We sell remote-controlled toys through high-street shops and want a walking toy soldier robot for children from six years up.
It will join a range that already has its own infrared handset, so this request covers the robot only.

1. It walks forward with legs that visibly stride, at 60 mm/s or more on a hard floor.
2. On command it turns to face any direction; a full circle takes no more than 12 s.
3. It carries a blaster in the right hand and a shield on the left arm. On command the right arm lifts the blaster from beside the thigh to level within 1.5 s and stays there without using current.
4. A child can pose the left arm and both elbows through at least 80 degrees, and the head 25 degrees each way. They stay where they are put.
5. Eyes, chest and blaster light up, and it speaks.
6. It obeys our 38 kHz infrared handset.
7. Supply is 6 V nominal, as in the rest of the range, from AA or AAA household cells. One set gives at least 2 h of walking. The cells are reached only with a tool, and the door's fasteners stay with the door.
8. It stands 340 to 420 mm tall and weighs no more than 1.4 kg with cells.
9. It stays upright on a surface tilted 8 degrees.
10. Children will hold the legs while it walks and force the arms. Nothing may break at 20 N on the end of a limb, or come off at a pull of 70 N. No gap that opens and closes may pinch a finger. Toy standards ISO 8124-1 and IEC 62115 apply.
11. We expect to sell 60,000 a year. The factory cost should stay under 14 US dollars, without packing and handset.

---

**What the brief turns into**

I aim for 380 mm and 1,100 g. The hip axis is 180 mm above the floor and the shoulder axis 277 mm.
- Walking: on carpet I assume a push of 0.3 of the weight. At the 1.4 kg limit that is 0.3 × 1.4 × 9.81 = 4.1 N.
- Lifting: arm and blaster are about 110 g, centred some 120 mm out, so 0.11 × 9.81 × 0.12 = 0.13 N m.
- Abuse: 20 N at the sole or at the blaster's tip is far more than the drives put there in normal use. It sizes stops and bearings.

**1. Shuffle on ratchets instead of balancing**

A robot that truly steps must shift its weight over one foot. At 1.4 kg and 35 mm from the middle that takes 1.4 × 9.81 × 0.035 = 0.48 N m in several joints. Four or more geared servos would eat much of 14 dollars. Driven wheels under stiff legs are cheaper still, but the legs must stride.

So both feet stay on the floor, on rollers that turn only forward. One motor swings the legs in opposition: one foot rolls ahead while the other grips and pushes.

**2. One crank for two legs**

- Cranks of 3 mm radius run in slots 30 mm above the hip, which swings each leg ±5.7°. With 158.8 mm from hip to ankle, one turn gives 4 × 158.8 × sin 5.7° = 63 mm.
- A 130-size motor at 8,000 rpm drives four spur stages: 3 × 4 × 3 × 3 = 108:1. The crank turns at 74 rpm, so the robot walks at 78 mm/s. Each reversal can lose one of the ratchet's 12 teeth, 3.7 mm, which leaves about 69 mm/s.
- Torque is 1.5 mN m × 108 × 0.75 = 0.12 N m. That is 40 N at the crank pin and at least 40 × 27/158 = 6.8 N at the foot, against 4.1 N needed.
- A link inside each leg, its pivots 17 mm behind and 3 mm above hip and ankle, makes a parallelogram and keeps the sole level.

**3. Turning with one small wheel**

A separate motor for each leg would steer, but needs a second 108:1 train and clutch. Instead a bought 90 rpm gearmotor in the left foot drives a 26 mm wheel with a flat. Running, it lifts that foot 2 mm and carries it backward round the right foot, whose ratchets hold. One wheel turn rolls off 69 mm, 82.5 mm from the right foot's rollers. Without slip that swings the robot 69/82.5 = 0.84 rad, or 48°, so a circle takes 7.5 turns, about 5 s. A magnet and reed switch park it on its flat, 3 mm off the floor. The price is that it turns left only.

**4. An arm that holds itself up**

A spur train would let the arm sink, or need current to hold it. A single-start worm locks: 40 × 3.8 × 3.6 = 547:1. The arm moves at 87°/s with 0.2 N m rated, against 0.13 N m needed. It travels from 10° to 100° forward.

**5. Clutches for small hands**

A sprung clutch with 16 face teeth sits between the last gear and the shaft in the walking and arm drives. It should slip at 0.3 N m, 0.24 to 0.38 as friction varies: above both drives' rated torque. At 0.38 N m the crank gear's teeth carry 0.38/0.0105 = 36 N; their root stress is still to be worked out. The last stages are module 0.7 with rounded roots; the others are 0.5.

The elbows hold by squeezed rubber washers, two in each, about 0.5 N m. The left arm and shield are about 93 g, centred some 90 mm out, and pull at the shoulder with 0.093 × 9.81 × 0.09 = 0.08 N m. A detent with the clutch's 16 teeth would rest only every 22.5°. So one more of these washers, squeezed between a collar on the shaft and a plate in the chest, holds that shoulder at any angle with about 0.25 N m. Rubber pads hold the neck and the elbows' swivels.

**6. Hips, feet and fingers**

- Each leg bears on a 3 mm steel shaft at its lever and, 35 mm further out, in a plate outside the pelvis. With 20 N sideways at the sole, each bearing sees 20 × 180/35 = 103 N.
- The outer bore grips only 2 mm of shaft: 103/(3 × 2) = 17 MPa, and about 34 MPa if tolerances leave 1 mm. A longer grip would push the plate out further.
- The heel is part of a ball about the ankle, so the shin armour passes over it with a steady gap of about 1.5 mm.
- A steel bar of 40 × 12 × 20 mm, 75 g, lies in each foot behind the ankle. Weight there steadies the robot most and offsets the raised blaster.

**7. Shells that open one way**

At 60,000 a year, injection moulding pays for its tools and forms bosses, bearings and armour detail in one shot. Bodies are ABS half shells, mostly 2 mm thick. Necks, shoulders and wrists lie on the parting planes, so each half forms half a bearing or seat. Leg, upper arm, elbow and forearm halves and the shoulder armour serve both sides from one mould each.

- Acetal and nylon gears alternate along the trains.
- Lenses are tinted polycarbonate; tyres are TPE, stretched on.
- Plain pins are cut from steel rod. The clutch and brake shafts are 4 mm hexagon bar, which drives without keys.
- Ball bearings would add cost for slow, light axles. Plastic gears turn on greased steel pins, and acetal hubs in the gearboxes' walls.

**8. Power and leads**

Walking takes 0.4 A and the electronics perhaps 0.1 A. At 0.5 A an alkaline AAA cell gives about 0.6 Ah, little more than 1 h; an AA cell gives about 1.5 Ah, 3 h. Four in series make 6 V.

The board stands on three posts facing the front, so every plug goes in before the front closes. Its eight sockets are all different. The blaster's leads run through an open slot in the shoulder hub and down the arm; the foot's run down the left leg. The slide switch cuts everything. There are no encoders: the controller times each move.

**Bought parts**

- Two 130-size motors, one geared motor, brass pinion and worm
- Speaker, infrared receiver, reed switch, magnet, push and slide switches, LEDs
- 49 tapping screws 2.6 × 8, four 2.6 × 12, two 2.2 × 5; M2.5 screws, lock nuts and inserts; shaft clips

**Making**

- Mould, then spray only the gold and silver parts and the shield.
- Cut rubber washers, pads and the picture's panes with steel-rule dies.
- Saw the ballast; groove the hexagon shafts for clips.

**Assembly**

1. Build the clutches and the left shoulder's brake, close both gearboxes, press in hip and link shafts.
2. Load the soles, close feet and legs, add shin armour.
3. Slide the legs on the gearbox's shafts.
4. Bring waist, pelvis and chest backs on from behind and screw the gearbox to the chest.
5. Lay in arms and head, screw in the board, plug in the leads.
6. Close waist, pelvis and chest; six screws from behind hold the torso.
7. Add shoulder armour, shield, cells and door.

For service the same six screws open the torso. Trim is cemented and stays on.

**Check against the brief**

1. Walking speed: met at 6 V, 69 to 78 mm/s by calculation. Under load, speed falls faster than voltage: at 4.8 V and the same torque the motor turns at about 5,600 rpm, which gives 48 to 55 mm/s and misses, so the gearing must be made about a quarter faster before release; to be tested as the cells run down.
2. Turning: about 5 s without slip, to be tested on carpet. Left only. Any direction is not met: the wheel parks only after whole turns, so the robot faces up to about 24° off the direction wanted. Before release it must turn in finer steps, which the model doesn't have yet. To be worked out are a wheel with several flats, a signal that parks it on each, and, by trial, how far one step swings the robot.
3. Arm: time met at 6 V, 90° in about 1.0 s by calculation; the worm holds it. Stopping level isn't shown: the upper stop is 10° too high, and a timed move varies with the cells. The stop must move to 90°.
4. Posing: ranges met, with 90° at the elbows, 100° at the left shoulder and ±30° at the neck. The left elbow needs the arm raised first, by about 60°, so that the shield clears the thigh. The left shoulder stays wherever it is put, by calculation: its washer holds about 0.25 N m against 0.08 N m needed. Holding torques to be tested.
5. Lights and speech: provided for; to be tested once the board is populated and programmed.
6. Handset: a 38 kHz receiver sits in the crest; to be tested with the handset.
7. Supply: 6 V and captive door screws met; 3 h is an estimate to be tested.
8. Size and mass: 380 mm met; 1,100 g is an estimate to be weighed.
9. Tilt: laid out for 10°, to be tested.
10. Abuse and toy standards: to be tested. The tightest places are the outer hip bore and the shoulder's stop lug, estimated at 53 MPa with 20 N at the blaster's tip. Acetal yields at about 65 MPa, so the lug's root must be recalculated with its notch, and thickened if need be. The 70 N pull has no sum yet; screws, cement and press fits need one. The heel gap is safe; the other gaps need a finger probe.
11. Cost: not costed; parts, moulding and assembly must be priced against the 14 dollars before release. One walking motor, shared moulds, shared clutch parts and plain bearings serve it.

design.py (build123d, millimetres) builds the pieces and their assembly, and ends with product, the parts list, where each made piece names the folder of its shop programs. Part 1 of 4:

FILE: design.py
"""A walking toy soldier on four AA cells.

Each half shell is drawn on its parting plane, with its heights along +Z, the way its mould opens;
the half that lies on the other side of that plane is mirrored as its last feature.
The infrared handset that commands it is a unit of its own, and is left out.
"""

import math
from functools import cache

from build123d import *


# Mouldings
WALL = 2
DRAFT = 0.7
PLAY = 0.2
SKIN, MIDDLE, ROOM = 0, -WALL / 2, -WALL
CUT = Mode.SUBTRACT

# Tapping screws 2.6 and their bosses
SCREW_D, SCREW_L, WAIST_SCREW_L = 2.6, 8, 12
PILOT_D, PILOT_L, CLEAR_D, BOSS_D, WELL_D, TUBE_D = 2.1, 12, 2.9, 5.5, 5.7, 8.4
FLOOR, LIP = 1.8, 1

# Stops, necks and pins are sized for a child's 20 N at the end of a limb, and for a pull of 70 N.

# Axes
EAR_Z, SHOULDER_Z, HIP_Z, ANKLE_Z = 334, 277, 180, 22
ARM_X, LEG_X = 80, 35
UPPER_ARM = 57
CRANK_RISE, CRANK_R = 30, 3
LINK_Y, LINK_RISE = 17, 3  # the links' pivots lie behind and above hip and ankle
STRIDE = math.degrees(math.atan(CRANK_R / CRANK_RISE))
LEG = (HIP_Z - ANKLE_Z) / math.cos(math.radians(STRIDE))

RIGHT_LIFT, RIGHT_BEND = 12, 78
LEFT_LIFT, LEFT_SWIVEL, LEFT_BEND = -4, 8, 54
RIGHT_STOPS, LEFT_STOPS, BEND_STOPS = (10, 100), (-5, 95), (0, 90)  # on its lower stop the blaster hangs clear of the walking leg
SWIVEL_STOP, NECK_STOP = 15, 30
SWIVEL_LUG, NECK_LUG = (11.5, 3.5), (14, 3)  # reach and half width of their stop lugs

# Head, about the ear axis
HELMET_FRONT, HELMET_BACK, HELMET_X = 34, 33, 31.6
FACE_SEAT, VENT_SEAT, CREST_FRONT = 15, 22, 15
NECK_D, NECK_Y, STEM_D, STEM_FLANGE_D = 41, -32, 16, 22
EAR_PEG_D, ANTENNA_Z = 6, 3.8
KEY_W, KEY_REACH = 1.6, 5.2  # the keys that clock the ears and the ribbed blocks
HELMET_SCREWS, HELMET_TIP = [(-16, 20), (16, 20), (0, -15)], 6
VISOR_LAMPS = [(-9, 5.5), (9, 5.5)]
RECEIVER_Y, CREST_PEGS = 40, [(-5.2, 40.5), (5.2, 40.5)]

# Chest, about the shoulder axis
CHEST_X, CHEST_TOP, CHEST_BOTTOM, CHEST_FRONT, CHEST_BACK = 57, 18, -55, 40, 36
STRAP_X, STRAP_W, STRAP_TOP = 42.5, 20, 22
COLLAR_PEG_X = 20
PICTURE_AT, PICTURE_W, PICTURE_H = (-18, -8.5), 44, 33
LENS_AT, LENS_D = (30, -11), 28
TRIM_SEAT, LENS_FLANGE_D, BEZEL_PEGS = CHEST_FRONT - 1.2, 31, [(-17, 17), (18.5, 0)]  # frame and lens lie in recesses
CHEST_SCREWS, CHEST_TIP, CHEST_CLAMPS = [(-45, 12), (45, 12)], 20, [(-46, -42), (46, -42)]
BOARD_Z, BOARD_T, BOARD_REST_Y = 21.5, 1.6, -23  # it stands on posts of the back and faces the front
BOARD_SCREWS = [(-10, 5.5), (10, 5.5), (39, -30)]

# Battery bay for four AA cells (IEC R6)
CELL_D, CELL_L, CELL_PITCH = 14.3, 50.3, 15.4
BAY_Y, BAY_W, BAY_H, BAY_FLOOR, PACK_Z = -19.5, 62, 56.6, 23.5, 40.4
DOOR_W, DOOR_H, DOOR_SCREW_X, DOOR_CUP_D = 80, 59.6, 36, 7.6
INSERT_D, INSERT_L = 3.5, 4  # the stated hole of the M2.5 heat-set insert; its knurl is wider and melts into the wall
DOOR_SEAT, DOOR_CUP, INSERT_Z = PACK_Z - 2.2, PACK_Z - 3.7, PACK_Z - 4.5
CONTACT_T, CONTACT_H, TAB_W = 0.4, 12, 4
CELL_SPRING_L = BAY_H - CELL_L - 2 * CONTACT_T

# Waist and pelvis, about the hip axis
WAIST_X, WAIST_TOP, WAIST_Z = 42, 45, 27
PELVIS_X, PELVIS_TOP, PELVIS_BOTTOM, PELVIS_Z = 48.5, 21, -7, 31
PELVIS_CLAMPS, EAR_T, WAIST_PEGS = [(-36, 12), (36, 12)], 2.5, [(-37, 47.3), (37, 47.3)]
BUCKLE_Y, BUTTON_Y, BUTTON_D = 5.5, 38, 7
BUTTON_TRAVEL, PLUNGER_H, BUTTON_SOCKET = 0.3, 7, 2.7
PUSH_W, PUSH_LEGS = 6, [(x, y) for x in (-3.25, 3.25) for y in (-2.25, 2.25)]  # the standard 6 x 6 tactile switch
PANEL_PEGS = [(-11, 36), (11, 36)]
SPEAKER_Y, SPEAKER_D, SPEAKER_Z = 3, 29, 31.2
SWITCH_AT, SWITCH_Z, SWITCH_PITCH, SWITCH_TRAVEL = (25, 36), 20, 15, 3

# Shoulder hub, along x
HUB_END, HUB_FLANGE, HUB_JOURNAL, HUB_SPIGOT, HUB_TIP = 46, 52.3, 54.5, 57.6, 64.6
JOURNAL_D, HUB_FLANGE_D, SPIGOT_W, HUB_WIRE_R, HUB_SLOT_W = 17, 22, 12.5, 4.5, 2.2
LUG_LAG, LUG_SWING = sum(LEFT_STOPS) / 2, (LEFT_STOPS[1] - LEFT_STOPS[0]) / 2
LUG_HALF, LUG_STOP, LUG_FACES = 6.5, 22, (49.6, 53.2)
LUG_ROOT = 3  # the lug runs into the hexagon's boss
LUG_TIP, LUG_FLANK = ((LUG_STOP - half * math.cos(math.radians(LUG_SWING))) / math.sin(math.radians(LUG_SWING)) for half in (0, LUG_HALF))

# Arms
DRUM_D, BICEP_END, SWIVEL_D = 41, -44, 12
ARMOUR_EDGE, ARMOUR_BASE = 60.5, -22
NUT_Y, NUT_H, ARMOUR_PEGS = 18, 3.5, (-5.6, 5.6)
UPPER_ARM_SCREWS, LEAD_GRIP = [(14, 0), (0, -27)], (-7.3, -19)
ELBOW_R, ELBOW_Z, FORK_Z, FORK_DEPTH = 12, 9.6, 10.45, 14.5
WASHER_D, WASHER_BORE, WASHER_T, WASHER_SEAT = 15, 8.9, 2, 8.9
PAD_W, PAD_H, PAD_T, PAD_SQUEEZE, SWIVEL_FLANGE_D = 6, 3, 2, 0.55, 16
NECK_PAD, SWIVEL_PAD = (CHEST_TOP - 3.9, STEM_FLANGE_D / 2 - PAD_SQUEEZE), (BICEP_END + 5.7, SWIVEL_FLANGE_D / 2 - PAD_SQUEEZE)
FOREARM_X, WRIST_Y, FOREARM_Z = 14, -57, 15
FOREARM_SCREWS = [(0, 0), (0, -36)]
FIST_TOP, FIST_BOTTOM, FIST_END, FIST_Z = -16, 25, -94, 16
GRIP_AT, GRIP_W, GRIP_T, GRIP_WIRE_Y = (2, -78), 15, 7, -67.5
BARREL_X, BLASTER_END, MUZZLE_Y, MUZZLE_D, DOME_D, DOME_H = -30, -100, -149, 39, 30.5, 13.5
BLASTER_SCREWS = [(-32, -54), (-39, -88)]
SHIELD_Y, SHIELD_T, SHIELD_ROLL = -100, 2.2, 5
BRACKET_W, BRACKET_XS = 13, (-21.3, 4)

# Legs, about the hip axis, and feet, about the top of the sole under the ankle
THIGH_TOP, KNEE_Y, KNEE_D, KNEE_Z, ANKLE_D, ANKLE_FORK_Z = -9.5, -83, 20, 27, 18, 28.5
LEG_SCREWS = [(0, -28), (0, KNEE_Y), (0, -116)]
SHIN_SCREWS = [(-22, -104), (22, -104)]
SOLE_Z, SOLE_H, FOOT_H = 8, 6.5, 31
FOOT_SCREWS = [(-17, -35), (17, -35), (-17, 40), (17, 40)]
HEEL_Y, BALLAST_Y, BALLAST_L, BALLAST_W, BALLAST_H = 59, 26.4, 40, 12, 20  # they keep it upright on a slope of 10 degrees
ROLLER_YS, ROLLER_D, ROLLER_SEAT_D, ROLLER_HALF, TYRE_W, PAWL_Y = (-50, 40), 14, 11, 6.7, 7, 11
HEEL_DECK, HEEL_BALL_R, HEEL_BALL_TOP = 18, 33.3, 46
RATCHET_R, RATCHET_ROOT, RATCHET_TEETH, PAWL_ANGLE = 4.5, 3.6, 12, 58
PAWL_HUMP, PAWL_LIFT = (-6, 6.3), 12  # a rib stops the hump at this lift; the pawl needs 6 degrees, and would tip over at 46
WHEEL_Y, WHEEL_D, WHEEL_FLAT, WHEEL_LIFT, WHEEL_TYRE, GEARMOTOR_X = -14, 26, 8, 2, 1.7, 6
WHEEL_FACES, MAGNET_R, REED_AT = (2, 11), 7, (20.5, -25)
ROLLER_WINDOW, WHEEL_WINDOW = 14, 24  # their lengths clear the tyres, which grow as they are stretched on

# Gearboxes: module 0.5, and 0.7 in the last stages, which bear the clutches' torque
MODULE, LAST_MODULE, SHIFT, BACKLASH = 0.5, 0.7, 0.3, 0.1
PIN_D, SHAFT_D, HEX_AF, RUNNING, PRESS, ROD_CHAMFER, LEAD_IN = 2, 3, 4, 0.12, 0.1, 0.3, 0.6
GEAR_PIN_L, AXLE_L, LINK_PIN_L, ANKLE_PIN_L, HIP_SHAFT_L, LINK_SHAFT_L, SHAFT_SEAT = 25, 18, 10.5, 62, 103, 93.5, 7
BOX_IN, BOX_OUT, WALK_BOX_HALF = 11, 12.7, 13.4
MOTOR_D, MOTOR_FLATS, MOTOR_L, MOTOR_FACE_X, MOTOR_PINION = 20, 15, 25, 1.5, 10
# Gears: teeth of the wheel, its two faces, teeth of the pinion, its two faces
WALK_GEARS = [(30, -6.4, -3.6, 10, -3.6, 0.2), (40, -3.2, -0.4, 12, -10.8, -3.2), (36, -10.9, -8.5, 10, -8.5, -3.9)]
ARM_GEARS = [(40, -2.8, 1.1, 10, -10.7, -2.8), (38, -10.9, -8.5, 10, -8.5, -3.9)]
CRANK_GEAR, SHOULDER_GEAR, CLUTCH_GEAR_T = 30, 36, 3.9
CRANK_HUB_D, CRANK_PIN_D, CRANKSHAFT_END, BUSH_D, HUB_INNER_END = 8, 5, 14.4, 7.5, 8.7
CRANK_FLAT, CRANK_FLAT_L = 1.4, 5  # a deeper flat at each end of the crankshaft lets the cranks go on only opposite each other
WORM_D, WORM_L, WORM_REACH = 6, 11, 9.6
ARM_BOX_X, WORM_WHEEL_AT, EAR_Y = -27.5, (8.5, -24), 10
WALK_EARS, ARM_EARS, EAR_REACH = (52, 63, 92.5), (-25, -13), 16.7

# The two clutches and the left shoulder's brake, along their shafts from the face of gear or plate
DOG_D, DOG_T, DOG_TEETH, DOG_RAMP, DOG_LIFT, CLUTCH_SPRING_L = 16, 2.5, 16, 35, 0.7, 8
SLEEVE_D, SLEEVE_KEY_R, SLEEVE_KEY_W, SLEEVE_FLANGE_T = 7, 4.4, 1.6, 1.4
CLIP_T, GROOVE_D, GROOVE_W, SHAFT_END_D = 0.6, 3.2, 0.7, 3.4  # for DIN 6799 3.2 clips
CLUTCH_L = DOG_T + CLUTCH_SPRING_L + SLEEVE_FLANGE_T
CLUTCH_X, BRAKE_X = (CLUTCH_GEAR_T - CLUTCH_L) / 2, HUB_END - 0.1 - CLIP_T - CLUTCH_L
BRAKE_DISC, BRAKE_T, BRAKE_KEY, BRAKE_GAP = 2.5, 6, 8, FORK_Z - WASHER_SEAT  # the gap squeezes its washer as much as the elbows'
BULKHEAD_HALF, BULKHEAD_SEAT_T = 13, 3  # the prongs beside the brake's square bear its torque


# ---------------------------------------------------------------- Outlines and drafted bodies

def sin(degrees):
    return math.sin(math.radians(degrees))


def cos(degrees):
    return math.cos(math.radians(degrees))


def polar(r, degrees):
    return r * cos(degrees), r * sin(degrees)


def rect(x0, y0, x1, y1, r=0):
    """An outline is a list of corners (x, y) or (x, y, radius)."""
    return [(x0, y0, r), (x1, y0, r), (x1, y1, r), (x0, y1, r)]


def centred(x, y, w, h, r=0):
    return rect(x - w / 2, y - h / 2, x + w / 2, y + h / 2, r)


def flipped(outline):
    return [(-x, *rest) for x, *rest in reversed(outline)]


def both(half):
    """A symmetric outline from its half at +X."""
    return half + flipped(half)


def pair(outline):
    return [outline, flipped(outline)]


def stroke(a, b, width):
    """A narrow strip from a to b."""
    side = Vector(a[1] - b[1], b[0] - a[0]).normalized() * width / 2
    return [(p[0] + k * side.X, p[1] + k * side.Y) for p, k in ((a, 1), (b, 1), (b, -1), (a, -1))]


def corners(outline, grow=0, flowing=False):
    """The outline moved out by grow: start, apex, end and weight of each corner's arc. A flowing outline curves from the middle of each side to the next."""
    if sum(a[0] * b[1] - b[0] * a[1] for a, b in zip(outline, outline[1:] + outline[:1])) < 0:
        outline = outline[::-1]
    spots, found = [Vector(p[0], p[1]) for p in outline], []
    for k, spot in enumerate(spots):
        before, after = (spot - spots[k - 1]).normalized(), (spots[(k + 1) % len(spots)] - spot).normalized()
        turn = math.atan2(before.cross(after).Z, before.dot(after))
        apex = spot + (before + after).normalized().cross(Vector(0, 0, 1)) * grow / math.cos(turn / 2)
        radius = outline[k][2] if len(outline[k]) > 2 else 0
        reach = max(radius + (grow if turn > 0 else -grow), 0.2) * math.tan(abs(turn) / 2) if radius else 0
        found.append((apex - before * reach, apex, apex + after * reach, math.cos(turn / 2)))
    if flowing:
        apexes = [c[1] for c in found]
        return [((apexes[k - 1] + p) / 2, p, (p + apexes[(k + 1) % len(apexes)]) / 2, 1) for k, p in enumerate(apexes)]
    return found


def contour(outline, z=0, grow=0):
    arcs, up, edges = corners(outline, grow), Vector(0, 0, z), []
    for (start, apex, end, weight), (onward, *_) in zip(arcs, arcs[1:] + arcs[:1]):
        if (end - start).length > 1e-6:
            edges.append(Edge.make_three_point_arc(start + up, ((start + end) / 2 + apex * weight) / (1 + weight) + up, end + up))
        edges.append(Edge.make_line(end + up, onward + up))
    return Wire(edges)


def block(outline, z0, z1, grow=0, draft=DRAFT):
    """The outline at z0, drawn to z1; it narrows on the way, or widens if the draft is negative."""
    return Solid.make_loft([contour(outline, z0, grow), contour(outline, z1, grow - abs(z1 - z0) * math.tan(math.radians(draft)))], ruled=True)


def tiers(outline, levels, grow=0):
    """The outline through levels (z, inset)."""
    return Solid.make_loft([contour(outline, z, grow - inset) for z, inset in levels], ruled=True)


def pin(x, y, d, z0, z1, draft=DRAFT):
    """A round pin of diameter d at z0, drawn to z1."""
    base, height = Plane((x, y, z0), x_dir=(0.6, 0.8, 0), z_dir=(0, 0, z1 - z0)), abs(z1 - z0)
    if not draft:
        return Solid.make_cylinder(d / 2, height, base)
    return Solid.make_cone(d / 2, d / 2 - height * math.tan(math.radians(draft)), height, base)


def turned(profile, x=0, y=0):
    """A profile of (radius, z) corners revolved about Z."""
    return Solid.revolve(Plane.XZ * Face(contour(profile)), 360, Axis.Z).moved(Pos(x, y) * Rot(0, 0, 37))


def across_x(d, x0, x1, y=0, z=0):
    return Solid.make_cylinder(d / 2, abs(x1 - x0), Plane((min(x0, x1), y, z), x_dir=(0, 0, -1), z_dir=(1, 0, 0)))


def across_y(d, y0, y1, x=0, z=0):
    return Solid.make_cylinder(d / 2, abs(y1 - y0), Plane((x, min(y0, y1), z), x_dir=(0, 0, -1), z_dir=(0, 1, 0)))


def swept_y(profile, y0, y1):
    """A profile of (x, z) corners drawn along Y."""
    return Solid.extrude(Plane.XZ.offset(-y0) * Face(contour(profile)), (0, y1 - y0, 0))


def swept_x(profile, x0, x1):
    """A profile of (y, z) corners drawn along X."""
    return Solid.extrude(Plane.YZ.offset(x0) * Face(contour(profile)), (x1 - x0, 0, 0))


def clipped(shapes, body):
    """What lies of the shapes inside the body."""
    return [solid for shape in shapes for solid in shape.intersect(body).solids()]


def half_drum(d, y0, y1):
    """Half a drum that lies along Y on the parting, with draft on its ends."""
    return clipped([across_y(d, y0 - 1, y1 + 1)], block(rect(-d, y0, d, y1), 0, d))[0]


def relief(outlines, body, top=60):
    """Pads with these outlines, which rise to the body's surface."""
    return clipped([block(outline, 0, top) for outline in outlines], body)


def engraved(tools, body):
    """What lies of the tools outside the body: grooves that follow its surface."""
    return [solid for tool in tools for solid in tool.cut(body).solids()]


def sewn(faces):
    solid = Solid(Shell(faces))
    return solid if solid.volume > 0 else Solid(solid.wrapped.Reversed())


def cushion(outline, crown, height, full, grow=0, flowing=False, z=0):
    """A half shell's body. It rises from the outline with draft and curves over into a flat crown, which is a box (x0, y0, x1, y1)
    or an inset of the outline. full is 0.55 for an elliptic section and 0.9 for a boxy one."""
    tall, plain = height + grow, corners(outline, 0, flowing)
    if isinstance(crown, tuple):
        xs, ys = [p[0] for p in outline], [p[1] for p in outline]
        shrink = lambda p: Vector(crown[0] + (p.X - min(xs)) * (crown[2] - crown[0]) / (max(xs) - min(xs)), crown[1] + (p.Y - min(ys)) * (crown[3] - crown[1]) / (max(ys) - min(ys)))
        top = [[shrink(p) for p in arc[:3]] for arc in plain]
    else:
        top = corners(outline, -crown, flowing)
    foot, flank = corners(outline, grow, flowing), corners(outline, grow - full * tall * math.tan(math.radians(1)), flowing)
    ribs = [[[f[i] + Vector(0, 0, z), s[i] + Vector(0, 0, z + full * tall), t[i] + (s[i] - t[i]) * full + Vector(0, 0, z + tall), t[i] + Vector(0, 0, z + tall)]
             for i in range(3)] for f, s, t in zip(foot, flank, top)]
    patches = []
    for k, corner in enumerate(ribs):
        patches.append((corner, [1, plain[k][3], 1]))
        if not flowing:
            patches.append(([corner[2], ribs[(k + 1) % len(ribs)][0]], [1, 1]))
    faces = [Face.make_bezier_surface(grid, [[w] * 4 for w in weights]) for grid, weights in patches]
    lids = [Face(Wire([Edge.make_bezier(*(rib[level] for rib in grid), weights=weights) for grid, weights in patches])) for level in (0, 3)]
    return sewn(faces + lids)


def hull(rows, grow=0):
    """A half shell's body along Y that flows past rows of (y, half width, height)."""
    grid = []
    for y, half, height in rows:
        a, h = half + grow, height + grow
        side = [(a, y, 0), (a - 0.02 * h, y, 0.75 * h), (0.6 * a, y, 1.225 * h)]
        grid.append(side + [(-x, y, z) for x, y, z in reversed(side)])
    ends = [Face(Wire([Edge.make_bezier(*row), Edge.make_line(row[-1], row[0])])) for row in (grid[0], grid[-1])]
    return sewn([Face.make_bezier_surface(grid), Face(Wire([Edge.make_bezier(*(row[0] for row in grid)), Edge.make_line(grid[-1][0], grid[-1][-1]),
                 Edge.make_bezier(*(row[-1] for row in grid)), Edge.make_line(grid[0][-1], grid[0][0])])), *ends])


def trough(rows, grow=0):
    """A faceted half shell's body along Y through rows of (y, half width, height, chamfer)."""
    wires = []
    for y, half, height, bevel in rows:
        a, h, c, lean = half + grow, height + grow, bevel + 0.6 * grow, math.tan(math.radians(1))
        side = [(a, y, 0), (a - lean * (h - c), y, h - c), (a - c, y, h)]
        wires.append(Wire.make_polygon(side + [(-x, y, z) for x, y, z in reversed(side)]))
    return Solid.make_loft(wires, ruled=True)


def hexagon(across_flats, turn=0):
    return [polar(across_flats / 2 / cos(30), turn + 60 * k) for k in range(6)]


def under(shapes, *bodies):
    """The shapes without what stands above the parting outside the bodies: bosses and ribs that end inside a wall."""
    beyond = Solid.make_box(600, 600, 100, Plane((-300, -300, 0))).cut(*bodies)
    return [solid for shape in shapes for solid in shape.cut(beyond).solids()]


def bosses(places, tip, root=45):
    """Bosses with pilot holes, from their tips up to the wall."""
    return [pin(x, y, BOSS_D, tip, root, -0.55).cut(pin(x, y, PILOT_D, tip - 1, tip + PILOT_L, 0.55)) for x, y in places]


def tubes(places, tip, root=45):
    """Screw tubes that take the other half's bosses, whose tips lie at tip, in a socket."""
    return [pin(x, y, TUBE_D, tip - LIP, root, -0.55).cut(pin(x, y, BOSS_D + PLAY, tip, tip - 2 * LIP, -2), pin(x, y, CLEAR_D, tip - 1, root + 1, 0)) for x, y in places]


def wells(places, tip):
    return [pin(x, y, WELL_D, tip + FLOOR, 50, -0.55) for x, y in places]


def clamp_tubes(places):
    """Screw tubes whose spigots enter the waist's ears. The screw clamps both ears between this tube and the front's boss."""
    return [pin(x, y, TUBE_D, EAR_T, 45, -0.55).fuse(pin(x, y, BOSS_D, EAR_T - LIP, EAR_T + 1, 0)).cut(pin(x, y, CLEAR_D, 0, 46, 0)) for x, y in places]


def clamp_ties(places):
    """Ribs from those tubes and bosses to the side walls."""
    return [block(rect(x + math.copysign(2, x), y - 0.6, math.copysign(60, x), y + 0.6), EAR_T + 0.4, 45, draft=-0.55) for x, y in places]


def lead_in(x, y, d, z, into, size=LEAD_IN):
    """A cone at the mouth of a bore, which lies at z and runs the way of into, 1 or -1."""
    return pin(x, y, d + 2 * size + 0.2, z - 0.1 * into, z + (size + 0.3) * into, 45)


def pad_seat(y, z, wall):
    """A pocket on the wall at that y grips a friction pad, whose face lies at z, and bears it all over."""
    edge = y - math.copysign(PAD_H / 2 - PRESS, wall - y)
    beyond, half = edge - math.copysign(2, wall - y), PAD_W / 2 + 1.2
    seat = block(both([(half, wall), (half, beyond), (1.9, beyond), (1.9, edge)]), z + 0.9, 45, draft=-0.55)
    return [seat.cut(block(centred(0, y, PAD_W - PRESS, PAD_H - PRESS), z + PAD_T, z, draft=0))]


def lug_stops(angle, lug, y0, y1):
    """Two ribs whose ends meet the corners of a double lug (reach, half width) that has turned about Y by the angle."""
    x, z = lug[0] * cos(angle) - lug[1] * sin(angle), lug[0] * sin(angle) + lug[1] * cos(angle) + 0.02
    return [block(o, z, 45, draft=-0.55) for o in pair(rect(x - 1.8, y0, x + 0.5, y1))]


# ---------------------------------------------------------------- Head

HELMET = both([(17, -28), (25.5, -19), (31.5, -2), (31, 17), (22, 33), (9, 39.5)])
CREST = rect(-10.7, 24, 10.7, 46, 4)
FACE = both([(8, -22.3), (14, -18), (20, -4), (24.5, 2), (24.5, 10), (12, 11.5)])
VISOR = both([(6.5, 1.4), (12, -1.2), (21.5, 4), (21.5, 10.1), (12, 11.3)])
MASK_ROOM = both([(7.3, -20.3), (12.3, -16.8), (18, -3.4), (17.4, -1), (12, -3.5), (6, -0.8)])
MOUTH = both([(4.6, -18.8), (8.4, -16.6), (11.3, -3.5), (6, -1.8)])
VENT = both([(7, 13.3), (12, 25.5), (8, 37.5)])
BROW = both([(31.2, 8), (31.2, 14), (33, 23), (28.5, 22), (20, 19.5), (10, 25)])
EYEBROW_RIBS = [[(17.5 + k, 12.6 + 2 * k), (25, 12.6 + 2 * k), (25, 14 + 2 * k), (18.2 + k, 14 + 2 * k)] for k in range(3)]
JAW_CLASP = [(15.4, -16.4), (17.4, -18.6), (21.4, -14.2), (20, -9.4), (18, -10)]
CHEEK_RIM = [(17, -9), (21, -9), (27.2, 1.2), (27.2, 7.5), (23, 7.5)]
NECK_CREASES = [((6.5, -31.4), (12.5, -26)), ((11, -31.4), (17, -26))]
JAW_HOSE = [(19, -20.2, 8, 23), (21, -18.8, 10, 18), (22.3, -16.6, 9.6, 15.5), (23.5, -13.5, 8, 15)]


@cache
def helmet_skin(height, grow=SKIN):
    return cushion(HELMET, (-2, -16, 2, 12), height, 0.6, grow, flowing=True)


@cache
def helmet_bodies(height, grow):
    """Skull, crest and neck."""
    crest = cushion(CREST, (-7.5, 27, 7.5, 43), CREST_FRONT, 0.92, grow) if height == HELMET_FRONT else cushion(CREST, (-7, 27, 7, 31), 27, 0.3, grow)
    return [helmet_skin(height, grow), crest, half_drum(NECK_D + 2 * grow, NECK_Y - grow, -17 + grow)]


NECK_FLANGE_Y = SHOULDER_Z + CHEST_TOP - WALL - 0.5 - EAR_Z


def helmet_notches():
    """The bore of the neck and the keyed holes for the ears' pegs."""
    return [across_y(STEM_D - 2 * WALL, NECK_FLANGE_Y - 4, NECK_Y + 3), across_x(EAR_PEG_D + 0.1, -HELMET_X - 2, HELMET_X + 2),
            block(rect(-HELMET_X - 2, 0, HELMET_X + 2, KEY_REACH + 0.15), -1, KEY_W / 2 + 0.1, draft=0)]


def ear_peg(z0, z1):
    return [pin(0, 0, EAR_PEG_D - 0.1, z0, z1, -0.5), block(rect(-KEY_W / 2, 2, KEY_W / 2, KEY_REACH), z0, z1, draft=-0.5)]


def helmet_blank(height):
    """What the two halves have in common."""
    with BuildPart() as blank:
        add(helmet_bodies(height, SKIN))
        add(relief([BROW], helmet_skin(height, 1)))
        add(clipped([across_x(22, -40, 40)], block(rect(-HELMET_X, -12, HELMET_X, 12), 0, 12, draft=0.5)))  # ear seats
        add([half_drum(STEM_D, NECK_FLANGE_Y - 1, NECK_Y + 1), half_drum(STEM_FLANGE_D, NECK_FLANGE_Y - 2, NECK_FLANGE_Y)])
        add(block(centred(0, NECK_FLANGE_Y - 1.2, 2 * NECK_LUG[0], 2), 0, NECK_LUG[1], draft=0))  # stop lugs
        add([block(rect(s * HELMET_X, -12.6, s * 40, 13), 0, 14, draft=-0.5) for s in (1, -1)], mode=CUT)
        add(engraved([block(o, 2, 40, draft=-DRAFT) for o in pair([(17.5, 28.5), (19.5, 27), (24.5, 29), (23, 31.5)])], helmet_skin(height, -0.6)), mode=CUT)
    return blank.part


def helmet_seats():
    """Pockets for the face and the forehead vent."""
    return [block(FACE, FACE_SEAT, 45, draft=-0.5), block(VENT, VENT_SEAT, 45, 0.1, -0.5)]


@cache
def make_helmet_front():
    with BuildPart() as helmet:
        add(helmet_blank(HELMET_FRONT))
        add(relief([o for rib in EYEBROW_RIBS for o in pair(rib)], helmet_skin(HELMET_FRONT, 1.9)))
        add(clipped([pin(x, 25.5, 5.2, 12, 40).cut(pin(x, 25.5, 3.2, 11, 41, -DRAFT)) for x in (-16.5, 16.5)], helmet_skin(HELMET_FRONT, 0.5)))  # rings
        add(relief(pair(CHEEK_RIM), helmet_skin(HELMET_FRONT, 0.6)))
        add(clipped([block(o, 8, 25) for a, b in NECK_CREASES for o in pair(stroke(a, b, 1.3))], across_y(NECK_D + 1, -33, -20)))
        add([block(o, 14, 25.6, draft=1).cut(block(o, 24.9, 27, -1.2, -5)) for o in pair(JAW_CLASP)])
        add([cushion(centred(s * x, y, d, d), (s * x - 1, y - 1, s * x + 1, y + 1), h, 0.7, flowing=True) for x, y, d, h in JAW_HOSE for s in (1, -1)])
        add(block(VENT, 0, VENT_SEAT + 1, -0.2, 0.5))
        add(helmet_bodies(HELMET_FRONT, ROOM), mode=CUT)
        backing = [block(FACE, FACE_SEAT - 1.6, 45, 1.6, -0.5), block(VENT, VENT_SEAT - 1.6, 45, 1.6, -0.5)]
        add(under(backing + bosses(HELMET_SCREWS, HELMET_TIP), *helmet_bodies(HELMET_FRONT, MIDDLE)))
        add(helmet_seats() + helmet_notches(), mode=CUT)
        add([pin(x, y, 3.05, FACE_SEAT - 3, FACE_SEAT + 1, 0) for x, y in VISOR_LAMPS], mode=CUT)
        add([pin(x, y, d, CREST_FRONT - 3, CREST_FRONT + 1, 0) for x, y, d in [(0, RECEIVER_Y, 4), *[(*peg, 1.9) for peg in CREST_PEGS]]], mode=CUT)  # the receiver's eye and the window's pegs
    return helmet.part


@cache
def make_helmet_back():
    with BuildPart() as helmet:
        add(helmet_blank(HELMET_BACK))
        add(relief([centred(0, y, 30, 2.4) for y in (-12, -7, -2)], helmet_skin(HELMET_BACK, 0.7)))
        add(helmet_bodies(HELMET_BACK, ROOM), mode=CUT)
        add(under(tubes(HELMET_SCREWS, -HELMET_TIP), *helmet_bodies(HELMET_BACK, MIDDLE)))
        add(wells(HELMET_SCREWS, -HELMET_TIP) + helmet_notches(), mode=CUT)
        mirror(about=Plane.XY, mode=Mode.REPLACE)
    return helmet.part


def mask_room(grow):
    return clipped([block(MASK_ROOM, FACE_SEAT - 1, 45, grow + WALL)], helmet_skin(HELMET_FRONT, grow - 0.2))


@cache
def make_face_mask():
    with BuildPart() as mask:
        add(clipped([block(FACE, FACE_SEAT, 45, -0.1, 0.5)], helmet_skin(HELMET_FRONT, -0.2)))
        add(block(both([(6.5, 1.3), (12, -1.3), (21.6, 3.9), (21.6, 14)]), FACE_SEAT - 1, 45, draft=-0.5), mode=CUT)
        add(clipped([block(MOUTH, 27, 37, 2.1, 17)], helmet_skin(HELMET_FRONT, 1.7)))
        add(engraved([block(MOUTH, 28, 37, -3.6, -17)], helmet_skin(HELMET_FRONT, 0.3)), mode=CUT)
        add(clipped([block(both([(3, -17.5), (5.4, -14), (4.6, -9.5), (5.2, -4.2)]), 30, 38, draft=18)], helmet_skin(HELMET_FRONT, 2.1)))  # nose
        add(clipped([block(o, 31, 36, draft=8) for o in pair([(5.3, -11), (7.6, -9.8), (8.2, -5.2), (5.5, -4.9)])], helmet_skin(HELMET_FRONT, 1.1)))
        slots = [o for k in range(3) for o in pair(centred(13.2 + 1.9 * k, -8 + 1.8 * k, 1, 7))]
        add(engraved([block(o, 20, 45, draft=-0.5) for o in slots], helmet_skin(HELMET_FRONT, -0.8)), mode=CUT)
        add(mask_room(ROOM), mode=CUT)
    return mask.part


def visor_body(grow):
    return clipped([block(VISOR, FACE_SEAT + min(grow, 0), 45, grow - 0.1, 0.5)], helmet_skin(HELMET_FRONT, grow - 1.2))


@cache
def make_visor():
    with BuildPart() as visor:
        add(visor_body(SKIN))
        add(visor_body(-1.2), mode=CUT)
    return visor.part


VENT_FACE, VENT_FRONT = Pos(0, 14.3, 37.3) * Rot(-12, 0, 0), both([(5.7, 0), (10.4, 10.8), (6.8, 20.6)])


def vent_body(grow):
    return Solid.make_loft([contour(VENT, VENT_SEAT + min(grow, 0), grow), VENT_FACE * contour(VENT_FRONT, 1.7 * grow, grow)], ruled=True)


@cache
def make_forehead_vent():
    with BuildPart() as vent:
        add(vent_body(SKIN))
        add([vent_body(-1.5), VENT_FACE * block(VENT_FRONT, -1, 1, -1.6, -16)], mode=CUT)
        louvres = [block(centred(0, 17 + 2.8 * k, 30, 1.6), 26, 40, draft=0) for k in range(6)]
        add(clipped(louvres, block(both([(4.1, 16), (8.1, 24.7), (5.2, 32.2)]), 25, 41, draft=0)), mode=CUT)
    return vent.part


@cache
def make_crest_window():
    with BuildPart() as window:
        add(tiers(rect(-8.5, 37.9, 8.5, 44.2, 1.8), [(CREST_FRONT, 0), (CREST_FRONT + 1.2, 0.1), (CREST_FRONT + 1.8, 0.7)]))
        add([pin(x, y, 1.8, CREST_FRONT + 0.5, CREST_FRONT - 1.6, 0) for x, y in CREST_PEGS])
    return window.part


POD_UNDERSIDE = [(12, 0), (17, -3), (25, -9)]


@cache
def make_right_ear():
    """Forward is +X."""
    with BuildPart() as ear:
        add(turned([(0, 0), (12, 0), (11.6, 3.5), (9.6, 4.4), (9.2, 6.5), (4.6, 6.5), (4.3, 8.3, 0.6), (0, 8.3)]))
        add([block(rect(8.8, -0.8, 11.3, 0.8), 2.8, 5.6, draft=3).rotate(Axis.Z, angle) for angle in range(15, 300, 45)])  # ribs
        pod = swept_y([(4, 0), *POD_UNDERSIDE, (26.5, -9), (26.5, -6), (19, 1), (12, 4), (4, 4)], -20, 5)
        add(clipped([block([(5, -9, 1), (17, -11, 2), (26, -13.5, 2), (26, -6.5, 2), (17, -5, 2), (8, -1, 1)], -10, 6)], pod))
        add(turned([(0, -1), (10.2, -1), (10, 2.4), (7.8, 3.2), (7.6, 4.8), (0, 4.8)]), mode=CUT)
        add(ear_peg(-4, 5))
        add(pin(0, 0, 3, -5, 6.3, 0.5), mode=CUT)
    return ear.part


ANTENNA = [(0, 8), (3.7, 8), (3.7, 17), (2.2, 17.5), *[(r, y + k * 3.6) for k in range(3) for r, y in ((2.2, 18.3), (4.5, 19), (4.5, 20.2), (2.2, 20.9))],
           (2.2, 29.5), (3.9, 30.5), (2.2, 41.5), (0, 41.5)]


def antenna_room(grow):
    return turned([(0, -5), (12.2 + grow, -5), (12 + grow, 1.8 + grow / 3), (8.5 + grow / 2, 4.6 + grow), (0, 4.6 + grow)])


@cache
def make_antenna_ear():
    """The antenna's axis lies on the parting. Forward is -X."""
    with BuildPart() as ear:
        add(turned([(0, -ANTENNA_Z), (12, -ANTENNA_Z), (12.5, 0), (12, 2.2), (8.5, 4.6), (3.8, 4.6), (3, 5.8), (0, 5.8)]))
        add(Solid.revolve(Face(contour(ANTENNA)), 360, Axis.Y))
        add(tiers([(0, -14.5, 2), (-14.5, -9, 4), (-14.5, 7, 3), (-6.5, 14, 2), (-6, 26, 1), (0, 26)], [(-1.2, 0.1), (0, 0), (1.2, 0.1)]))  # fin
        add([tiers(rect(9, -0.7, 13.1, 0.7), [(-3.2, 0.15), (0, 0), (3, 0.15)]).rotate(Axis.Z, angle) for angle in (124, 139, 154, 186, 201)])  # ribs
        add(antenna_room(ROOM), mode=CUT)
        add(ear_peg(-ANTENNA_Z - 4, 3))
        add(pin(0, 0, 3, -9, 3.6, 0.5), mode=CUT)
        add([block(centred(0, y, 2.6, h, 1), -5, 1, draft=1) for y, h in ((14.3, 3.6), (34, 7))], mode=CUT)  # coring
    return ear.part


COLLAR_H = EAR_Z + NECK_Y - SHOULDER_Z - CHEST_TOP - 0.1


def collar_body(grow):
    return turned([(0, min(grow, 0)), (28.5 + 1.3 * grow, min(grow, 0)), (27.8 + 1.3 * grow, 2 + grow / 3), (21.5 + grow / 2, COLLAR_H + grow), (0, COLLAR_H + grow)])


@cache
def make_collar():
    with BuildPart() as collar:
        add(collar_body(SKIN))
        pads = [both([(8, -30), (10.5, -20.8)]), *pair([(10.5, -30), (20, -24), (15.5, -15), (12.5, -19)])]
        add(clipped([block(o, 0, COLLAR_H - 0.3) for o in pads], collar_body(0.6)))
        add(collar_body(ROOM), mode=CUT)
        add(pin(0, 0, 33, -1, 10, 0), mode=CUT)
        add([pin(x, 0, 3.6, -2.2, COLLAR_H - 1, -0.5) for x in (-COLLAR_PEG_X, COLLAR_PEG_X)])
        add([pin(s * (2 + 1.9 * k), y, 1.1, -1, 9, 0) for s in (1, -1) for k in range(3) for y in (-21.6, -23.8)], mode=CUT)  # sound holes
    return collar.part


# ---------------------------------------------------------------- Chest

CHEST = both([(51, CHEST_BOTTOM, 8), (CHEST_X, -27, 60), (CHEST_X, CHEST_TOP, 8)])
PANEL = [(-15.4, 29.7, 1), (15.4, 29.7, 1), (17, 60.5, 1), (-17, 60.5, 1)]
HIP_DROP = HIP_Z - SHOULDER_Z
CELL_XS = [(k - 1.5) * CELL_PITCH for k in range(4)]
BAY_TOP, BAY_BOTTOM = BAY_Y + BAY_H / 2, BAY_Y - BAY_H / 2
DOOR_SCREWS = [(-DOOR_SCREW_X, BAY_Y), (DOOR_SCREW_X, BAY_Y)]
LINK_TABS = [(-CELL_PITCH, BAY_TOP), (CELL_PITCH, BAY_TOP), (0, BAY_BOTTOM)]
END_TABS = [(CELL_XS[0], BAY_BOTTOM), (CELL_XS[3], BAY_BOTTOM)]
WALK_BOX_FIXINGS, ARM_BOX_FIXINGS = [(EAR_REACH, y + HIP_DROP) for y in WALK_EARS], [(ARM_BOX_X - EAR_REACH, y) for y in ARM_EARS]


@cache
def chest_skin(height, grow=SKIN):
    return cushion(CHEST, (-47, -35, 47, 11.5), height, 0.86, grow)


@cache
def chest_bodies(height, grow):
    """Chest and shoulder straps; on the back, the battery pack too."""
    straps = [cushion(rect(x - STRAP_W / 2, 0, x + STRAP_W / 2, STRAP_TOP, 3), (x - 6.5, 3, x + 6.5, 9), height - 2, 0.74 if height == CHEST_FRONT else 0.4, grow) for x in (-STRAP_X, STRAP_X)]
    pack = [tiers(centred(0, BAY_Y, DOOR_W + 4, DOOR_H + 4, 5), [(0, -0.6), (PACK_Z + grow, 0)], grow)] if height == CHEST_BACK else []
    return [chest_skin(height, grow), *straps, *pack]


def chest_notches():
    """Bearings of neck and shoulders, and holes for pegs."""
    return [across_y(STEM_D + PLAY, CHEST_TOP - 4, CHEST_TOP + 2), across_x(JOURNAL_D + 0.3, CHEST_X - 4, CHEST_X + 2), across_x(JOURNAL_D + 0.3, 4 - CHEST_X, -2 - CHEST_X),
            *[across_y(3.8, CHEST_TOP - 4, CHEST_TOP + 2, x) for x in (-COLLAR_PEG_X, COLLAR_PEG_X)],
            *[across_y(4.1, STRAP_TOP - 3, STRAP_TOP + 2, x) for x in (-STRAP_X, STRAP_X)],
            *[block(rect(x, STRAP_TOP - 3, x + KEY_REACH + 0.15, STRAP_TOP + 2), -1, KEY_W / 2 + 0.1, draft=0) for x in (-STRAP_X, STRAP_X)]]


def waist_opening():
    """Before and behind, its edge sits on the bevel of the waist."""
    top, brow = WAIST_TOP + HIP_DROP + 0.05, WAIST_Z - 6
    seat = swept_x([(top - 12, -2), (top + 12, -2), (top + 12, brow), (top - 0.4, brow), (top - 3.2, WAIST_Z), (top - 12, WAIST_Z)], -50, 50)
    return clipped([swept_y(both([(WAIST_X + 0.4, -1), (WAIST_X, brow + 1), (WAIST_X - 3, WAIST_Z + 0.3)]), CHEST_BOTTOM - 3, CHEST_BOTTOM + 10)], seat)[0]


def shoulder_ribs(side, angle):
    """Two ribs on whose ends the bevel of a hub's lug lies flat when it has swung by the angle."""
    (y0, z0), (y1, z1) = ((half * sin(angle) - reach * cos(angle), reach * sin(angle) + half * cos(angle) + 0.02) for reach, half in ((LUG_TIP, 0), (LUG_FLANK, LUG_HALF)))
    ribs = [block(rect(side * (LUG_FACES[0] - 0.4), y - 0.9, side * CHEST_X, y + 0.9), min(z0, z1) - 1, 45, draft=-0.55) for y in (y0 + (y1 - y0) * part for part in (0.23, 0.7))]
    return [rib.cut(swept_x([(y0, z0), (y1, z1), (y1, 0), (y0, 0)], -60, 60)) for rib in ribs]


def chest_stops(end):
    """Ribs that stop the shoulder hubs at their lower (0) or upper (1) end, and the neck."""
    shoulders = [rib for side, stops in ((-1, RIGHT_STOPS), (1, LEFT_STOPS)) for rib in shoulder_ribs(side, abs(LUG_LAG - stops[end]))]
    return shoulders + lug_stops(NECK_STOP, NECK_LUG, CHEST_TOP - 5.5, CHEST_TOP)


def chest_windows():
    return [block([(x, y + HIP_DROP, r) for x, y, r in PANEL], WAIST_Z - 7, 45, 0.25, -0.6)]


def trim_seats(grow=0):
    """Recesses for the picture's frame and the lens's flange."""
    return [block(centred(*PICTURE_AT, PICTURE_W, PICTURE_H, 3), TRIM_SEAT - grow, 42, 0.1 + grow, -1), pin(*LENS_AT, LENS_FLANGE_D + PLAY + 2 * grow, TRIM_SEAT - grow, 42, -1)]


@cache
def make_chest_front():
    with BuildPart() as chest:
        add(chest_bodies(CHEST_FRONT, SKIN))
        louvres = [o for k in range(4) for o in pair([(21.5, -41 - 3 * k), (45 - k, -39 - 3 * k), (45 - k, -41 - 3 * k), (21.5, -43 - 3 * k)])]
        gauge = [[(x, 9.6), (x + 3.8, 9.6), (x + 3.8, 13.2 - 0.4 * k), (x, 13.6 - 0.4 * k)] for k in range(5) for x in [-28 + 4.4 * k]]
        vent = [centred(48.5, y, 4, 1.5) for y in (-33.6, -36)]
        add(relief(louvres + gauge + vent + [both([(13.5, -35.8), (11, -33.2)])], chest_skin(CHEST_FRONT, 1)))
        for y in (6.5, -27.5):  # studs
            add(turned([(0, 33), (4.9, 33), (4.8, CHEST_FRONT), (4, CHEST_FRONT + 0.9), (3.2, CHEST_FRONT + 0.2), (2.4, CHEST_FRONT + 0.2), (1.5, CHEST_FRONT + 1.5), (0, CHEST_FRONT + 1.5)], 45, y))
        add([*chest_bodies(CHEST_FRONT, ROOM), waist_opening()], mode=CUT)
        inside = bosses(CHEST_SCREWS, CHEST_TIP) + bosses(CHEST_CLAMPS, EAR_T - LIP) + clamp_ties(CHEST_CLAMPS) + chest_stops(1) + trim_seats(1.6)
        add(under(inside, *chest_bodies(CHEST_FRONT, MIDDLE)))
        add(chest_notches() + chest_windows() + trim_seats(), mode=CUT)
        add([pin(*LENS_AT, LENS_D - 2.6, 36, 42, 0), block(centred(*PICTURE_AT, PICTURE_W - 7, PICTURE_H - 7, 1.6), 36, 42, draft=0)], mode=CUT)
        add([pin(LENS_AT[0] + x, LENS_AT[1] + y, 2.1, 36, 42, 0) for x, y in BEZEL_PEGS], mode=CUT)
    return chest.part


def battery_bay():
    """The bay with its dividers, the door's rebate, the slots for the contacts' tabs and the seats of the inserts."""
    dividers = [block(centred(x, BAY_Y, 1.05, BAY_H - 2.4), BAY_FLOOR - 1, BAY_FLOOR + 5, draft=0.55) for x in (-CELL_PITCH, 0, CELL_PITCH)]
    bay = block(centred(0, BAY_Y, BAY_W, BAY_H, 0.5), BAY_FLOOR, 45, draft=-0.55).cut(*dividers)
    slot = both([(TAB_W / 2 + 0.05, 0), (TAB_W / 2 + 0.05, 1.2), (0.7, 1.2), (0.3, CONTACT_T)])  # its rib steadies the tab
    slots = [block([(x + u, y + math.copysign(v, BAY_Y - y)) for u, v in slot], BAY_FLOOR - WALL, BAY_FLOOR + 1, draft=0) for x, y in LINK_TABS + END_TABS]
    seats = [pin(x, y, d, z, PACK_Z, 0) for x, y in DOOR_SCREWS for d, z in ((DOOR_CUP_D + 0.3, DOOR_CUP), (5, INSERT_Z), (INSERT_D, INSERT_Z - INSERT_L - 1))]
    return [bay, block(centred(0, BAY_Y, DOOR_W, DOOR_H, 3), PACK_Z - WALL, 45, PLAY, -1), *slots, *seats]


def battery_box(grow):
    """The walls round the bay, under the rebate and round the door's screws."""
    return [block(centred(0, BAY_Y, BAY_W, BAY_H, 0.5), BAY_FLOOR - WALL - grow, PACK_Z - 1, WALL + grow, -0.55),
            block(centred(0, BAY_Y, DOOR_W + 2, DOOR_H + 2, 4), PACK_Z - 2 * WALL - grow, PACK_Z - 1, draft=0),
            *[pin(x, y, d + 2 * grow, z - grow, PACK_Z - 1, -0.55) for x, y in DOOR_SCREWS for d, z in ((10.6, DOOR_CUP - WALL), (7.4, INSERT_Z - INSERT_L - 2.8))]]


def chest_wells():
    return wells(CHEST_SCREWS, -CHEST_TIP) + wells(CHEST_CLAMPS, EAR_T)

@cache
def make_chest_back():
    with BuildPart() as chest:
        add(chest_bodies(CHEST_BACK, SKIN))
        add([*chest_bodies(CHEST_BACK, ROOM), waist_opening()], mode=CUT)
        add(battery_box(SKIN))
        plate = BRAKE_X - BRAKE_DISC - 0.3  # the bulkhead that holds the left shoulder's brake plate
        seat = block(rect(plate - BULKHEAD_SEAT_T, -7.8, plate - 1, 7.8), -6, BAY_FLOOR - 1, draft=-0.5)
        bulkhead = block(rect(plate - 1.7, -BULKHEAD_HALF, plate, BULKHEAD_HALF), -6, 45, draft=-0.5).fuse(seat).cut(block(rect(20, -BRAKE_KEY / 2 - 0.1, 40, BRAKE_KEY / 2 + 0.1), BRAKE_KEY / 2 + 0.2, -8, draft=-0.55))
        braces = [block(rect(plate - 8, s * 7.3, plate - 1, s * 8.4), -2, BAY_FLOOR - 1, draft=-0.55) for s in (1, -1)]
        spine = block(rect(-9.7, -46, -8.3, -6), WALK_BOX_HALF - 0.05, BAY_FLOOR - 0.5, draft=-0.55)  # the walking gearbox lies on it
        add([*under([bulkhead], *chest_bodies(CHEST_BACK, MIDDLE)), *braces, spine, *bosses(WALK_BOX_FIXINGS, EAR_Y + FLOOR, BAY_FLOOR - 0.5), *bosses(BOARD_SCREWS[:2], -BOARD_Z, BAY_FLOOR - 0.5)])
        inside = tubes(CHEST_SCREWS, -CHEST_TIP) + clamp_tubes(CHEST_CLAMPS) + clamp_ties(CHEST_CLAMPS) + bosses(ARM_BOX_FIXINGS, EAR_Y + FLOOR) + bosses(BOARD_SCREWS[2:], -BOARD_Z)
        add(under(inside + chest_stops(0) + pad_seat(*NECK_PAD, CHEST_TOP), *chest_bodies(CHEST_BACK, MIDDLE)))
        add(battery_bay() + chest_wells(), mode=CUT)
        add(chest_notches(), mode=CUT)
        mirror(about=Plane.XY, mode=Mode.REPLACE)
    return chest.part


def door_wells():
    return [pin(x, y, 5.4, DOOR_SEAT, PACK_Z + 1, -1) for x, y in DOOR_SCREWS]


@cache
def make_battery_door():
    with BuildPart() as door:
        add(block(centred(0, BAY_Y, DOOR_W, DOOR_H, 3), PACK_Z - WALL, PACK_Z, draft=1))
        add([block(centred(0, BAY_Y + 3 * k, 24, 1.2), PACK_Z - 1, PACK_Z + 0.5, draft=5) for k in range(-2, 3)])  # grip
        add([pin(x, y, DOOR_CUP_D, DOOR_CUP, PACK_Z - 1, 0) for x, y in DOOR_SCREWS])
        add(door_wells() + [pin(x, y, CLEAR_D, DOOR_CUP - 1, PACK_Z, 0) for x, y in DOOR_SCREWS], mode=CUT)
        mirror(about=Plane.XY, mode=Mode.REPLACE)
    return door.part


def block_body(grow):
    return swept_x([(-14 - grow, min(grow, 0)), (9 + grow, min(grow, 0)), (5 + grow / 2, 5 + grow, 4), (-9 - grow / 2, 5 + grow, 5)], -9.5 - grow, 9.5 + grow)


@cache
def make_ribbed_block():
    with BuildPart() as ribbed:
        add(clipped([block(rect(-9.4, -20, 9.4, 20), 0, 8, draft=1)], block_body(SKIN)))
        add(clipped([block(centred(x, 0, 1.6, 50), 0, 8, draft=1) for x in (-8, -4.2, 4.2, 8)], block_body(0.9)))
        add(clipped([block(rect(-7.6, -20, 7.6, 20), -1, 8, draft=1)], block_body(ROOM)), mode=CUT)
        add([pin(0, 0, 3.9, -2.5, 4, -0.55), block(rect(1, -KEY_W / 2, KEY_REACH, KEY_W / 2), -2.5, 4, draft=-0.55)])
    return ribbed.part


@cache
def make_picture_frame():
    with BuildPart() as frame:
        add(tiers(centred(0, 0, PICTURE_W, PICTURE_H, 3), [(0, 0), (3.2, 0.1), (3.8, 0.8)]))
        add(tiers(centred(0, 0, PICTURE_W - 7, PICTURE_H - 7, 1.6), [(1, 0), (2.7, 0), (3.9, -1.8)]), mode=CUT)
        add(block(centred(0, 0, PICTURE_W - 4, PICTURE_H - 4, 1.6), -1, 1.35, draft=0), mode=CUT)  # rebate for window and film
    return frame.part


PANE, FILM_T, WINDOW_T = centred(0, 0, PICTURE_W - 4.4, PICTURE_H - 4.4, 1.6), 0.3, 1


def pane(thickness):
    with BuildPart() as sheet:
        extrude(Face(contour(PANE)), thickness)
    return sheet.part


def make_picture_film():
    """It is milky, and spreads the lamps' light."""
    return pane(FILM_T)


def make_picture_window():
    return pane(WINDOW_T)


def lens_body(grow):
    foot = TRIM_SEAT - CHEST_FRONT + min(grow, 0)
    return turned([(0, foot), (LENS_D / 2 + grow, foot), (LENS_D / 2 - 0.1 + grow, 2 + grow / 2), (6, 4.8 + grow, 22), (0, 4.8 + grow)])


@cache
def make_chest_lens():
    with BuildPart() as lens:
        add([lens_body(SKIN), pin(0, 0, LENS_FLANGE_D, TRIM_SEAT - CHEST_FRONT, 0, 0)])  # the bezel holds its flange down
        add(lens_body(-1.3), mode=CUT)
    return lens.part


STRAP_UNDERSIDE = [(19, 0), (22, -0.7), (24.2, -2.5), (25.2, -5)]


@cache
def make_lens_bezel():
    """About the lens: a ring, with plates above and beside it and a strap round the chest's corner."""
    with BuildPart() as bezel:
        add(pin(0, 0, LENS_FLANGE_D + 1, 0, 1.6, 2))
        plates = [[(-22.5, -2.5), (-10, -2.5), (0, 10), (0, 22.5), (-22.5, 22.5, 1)], rect(2.6, 13, 5.6, 22.5), rect(-22.5, -7, -12, -3.7),
                  [(-21, -8.2), (-12, -8.2), (5, -14), (5, -17.8), (-4, -17.8), (-12.5, -13.2), (-15, -10.6), (-21, -10.6)]]
        add([block(o, 0, 1.2, draft=3) for o in plates])
        add(clipped([block(rect(13, -4.5, 30, 4.5), -6, 3)], swept_y([(13, 0), *STRAP_UNDERSIDE, (26.5, -5), (25.4, -1.8), (22.5, 0.55), (19, 1.3), (13, 1.3)], -6, 6)))
        add([block(centred(x, 0, 1.3, 8.6), z - 1.2, z, draft=5) for x, z in ((18, 1.9), (21.7, 1.4))])  # ridges on the strap
        add([pin(x, y, 2, 0.5, -1.8, 0) for x, y in BEZEL_PEGS])
        add(pin(0, 0, LENS_D + PLAY, -1, 3, 0), mode=CUT)
    return bezel.part


# ---------------------------------------------------------------- Waist and pelvis

WAIST_EARS = [(x, y - HIP_DROP) for x, y in CHEST_CLAMPS] + PELVIS_CLAMPS
CHEST_EAR = [(29, 43.5), (41.5, 43.5), (41.5, 44.6), (45, 44.9, 2), (49.3, 48.5, 3), (51.2, 54, 3), (51.2, 60.3, 4), (40.7, 60.3, 4), (40.7, 50.2), (34, 50.2, 2), (29, 45.5)]
PELVIS_EAR = [(30.5, 6.8, 4), (41.5, 6.8, 4), (41.5, 17.3, 2), (36.5, 18.4), (36.5, 22.5), (27.5, 22.5), (27.5, 19), (30.5, 15)]
SWITCH_SCREWS = [(SWITCH_AT[0] + s * SWITCH_PITCH / 2, SWITCH_AT[1]) for s in (1, -1)]


@cache
def waist_bodies(grow):
    """Waist, belt, and the wings under the chest."""
    core = tiers(rect(-WAIST_X, 27, WAIST_X, WAIST_TOP, 1.5), [(0, 0), (WAIST_Z - 6 + grow / 2, 0.4), (WAIST_Z + grow, 3.2)], grow)
    belt = tiers(rect(-37.5, PELVIS_TOP + 0.2, 37.5, 29.6, 1.5), [(0, 0), (WAIST_Z + grow / 2, 0.3), (WAIST_Z + 2 + grow, 2 + grow / 2)], grow)
    wings = tiers(both([(45, 35, 2), (49.5, 39, 2), (49.5, 41.8, 0.6)]), [(0, 0), (14 + grow, 0.3)], grow)
    return [core, belt, wings][:3 if grow == SKIN else 2]


def waist_notches():
    """The way for gearbox, levers and leads."""
    return [swept_y(both([(27, -1), (26.5, 21)]), PELVIS_TOP - 3, WAIST_TOP + 3)]


def wing_hollows():
    return [block(o, 0, 12.2, draft=1) for o in pair([(38, 36.8), (44.4, 36.8), (47.7, 39.6), (47.7, 40.2), (38, 40.2)])]


def waist_blank():
    with BuildPart() as waist:
        add(waist_bodies(SKIN))
        add(waist_bodies(ROOM), mode=CUT)
        add(wing_hollows(), mode=CUT)
        add([block(o, 0, EAR_T, draft=0) for o in pair(CHEST_EAR) + pair(PELVIS_EAR)])  # the screws of chest and pelvis clamp these
        add([pin(x, y, d, z, EAR_T + 1, 0) for x, y in WAIST_EARS for d, z in ((CLEAR_D, -1), (BOSS_D + PLAY, EAR_T - LIP))] + waist_notches(), mode=CUT)
    return waist.part


def solder_room():
    """Behind the push switch the wall is thinner, so that its legs stand out."""
    return block(centred(0, BUTTON_Y, 10, 6.4), WAIST_Z - 1.5, WAIST_Z - 6, draft=-1)


@cache
def make_waist_front():
    with BuildPart() as waist:
        add(waist_blank())
        for s in (1, -1):
            add([block(centred(s * 29, y, 12, 2.2), WAIST_Z - 0.2, WAIST_Z + 1, draft=25) for y in (31.8, 34.4, 37, 39.6)])
            add([block(centred(s * x, 35.7, 1.6, 11), WAIST_Z - 1, WAIST_Z + 1.3, draft=5) for x in (23.5, 34.5)])
            add(turned([(0, WAIST_Z - 1), (2.2, WAIST_Z - 1), (2, WAIST_Z + 1.2), (1.2, WAIST_Z + 1.2), (0.9, WAIST_Z + 0.5), (0, WAIST_Z + 0.5)], s * 20, 39))
        nest = block(rect(PUSH_W / 2 + 0.05, -1.1, PUSH_W / 2 + 1.3, 1.1), WAIST_Z - 1, WAIST_Z + 1.5, draft=0)
        add([nest.rotate(Axis.Z, 90 * k).moved(Pos(0, BUTTON_Y)) for k in range(4)])  # they centre the push switch
        add([block(centred(x, BUTTON_Y + y, 1.6, 1.6), WAIST_Z - 5, WAIST_Z + 1, draft=0) for x, y in PUSH_LEGS] + [solder_room()], mode=CUT)  # for its legs
        add([pin(x, y, 2.7, WAIST_Z - 3, WAIST_Z + 1, 0) for x, y in PANEL_PEGS] + [pin(x, y, 2.3, -1, EAR_T + 1, 0) for x, y in WAIST_PEGS], mode=CUT)
    return waist.part


@cache
def make_waist_back():
    with BuildPart() as waist:
        add(waist_blank())
        add([pin(x, y, 4.6, SWITCH_Z, WAIST_Z - 1, -0.55).cut(pin(x, y, 1.75, SWITCH_Z - 1, WAIST_Z - 1.2, 0.55)) for x, y in SWITCH_SCREWS])
        add([pin(x, y, 2.2, 1, -2, 0) for x, y in WAIST_PEGS])
        add(block(centred(*SWITCH_AT, 3.8 + SWITCH_TRAVEL, 3.8), WAIST_Z - 3, WAIST_Z + 1, draft=0), mode=CUT)
        mirror(about=Plane.XY, mode=Mode.REPLACE)
    return waist.part


def panel_body(grow):
    slope = swept_x([(20, WAIST_Z - 2), (70, WAIST_Z - 2), (70, 40 + grow), (58, 40 + grow), (47, 37.4 + grow), (45, 35 + grow), (20, 35 + grow)], -30, 30)
    return clipped([block(PANEL, WAIST_Z + min(grow, 0), 45, grow)], slope)


def panel_step():
    """Above the waist its rim stands clear of the arm's gearbox."""
    return block(rect(-25, WAIST_TOP + 2, 25, 66), WAIST_Z - 1, WAIST_Z + 4.5)


@cache
def make_waist_panel():
    with BuildPart() as panel:
        add(panel_body(SKIN))
        add(clipped([block(centred(0, 49 + 2.1 * k, 9.5, 1.3), 33, 45, draft=0) for k in range(4)] + [pin(x, 57.5, 1.6, 33, 45) for x in (-13, 13)], panel_body(0.6)[0]))
        add([block(o, 34, 35.6, draft=5) for o in pair([(4.6, 33), (6.4, 33), (6.4, 38), (13, 42), (13, 43.4), (9.5, 43.4), (4.6, 40)]) + [rect(-6.4, 30.8, 6.4, 32.2)]])
        add([pin(s * x, y, 1.5, 34, 35.6, 15) for s in (1, -1) for x, y in ((10.8, 37.6), (12.4, 35), (10.8, 32.4))])  # rivets
        add([block(o, 34, 35.9, draft=5) for y in (33.8, 35.4, 37) for o in pair(centred(6, y, 3.4, 1.1))])  # ribs beside the button
        add([*panel_body(ROOM), panel_step()], mode=CUT)
        add([pin(x, y, 2.6, WAIST_Z - WALL, 34, -0.55) for x, y in PANEL_PEGS])
        add(pin(0, BUTTON_Y, BUTTON_D + 0.4, 30, 40, 0), mode=CUT)
    return panel.part


@cache
def make_button():
    with BuildPart() as button:
        add(turned([(0, 0), (4.6, 0), (4.6, 1.2), (BUTTON_D / 2, 1.2), (BUTTON_D / 2 - 0.1, 5.2, 0.8), (2.3, 5.2), (2, 4.8), (1.7, 5.2), (0, 5.2)]))
        add(pin(0, 0, 3.8, -1, BUTTON_SOCKET, 0), mode=CUT)  # for the switch's plunger
    return button.part


PELVIS = both([(14.3, -24.5, 3), (14.3, PELVIS_BOTTOM, 1), (PELVIS_X, PELVIS_BOTTOM, 3.5), (PELVIS_X, 14, 6), (45.5, PELVIS_TOP, 3.5)])
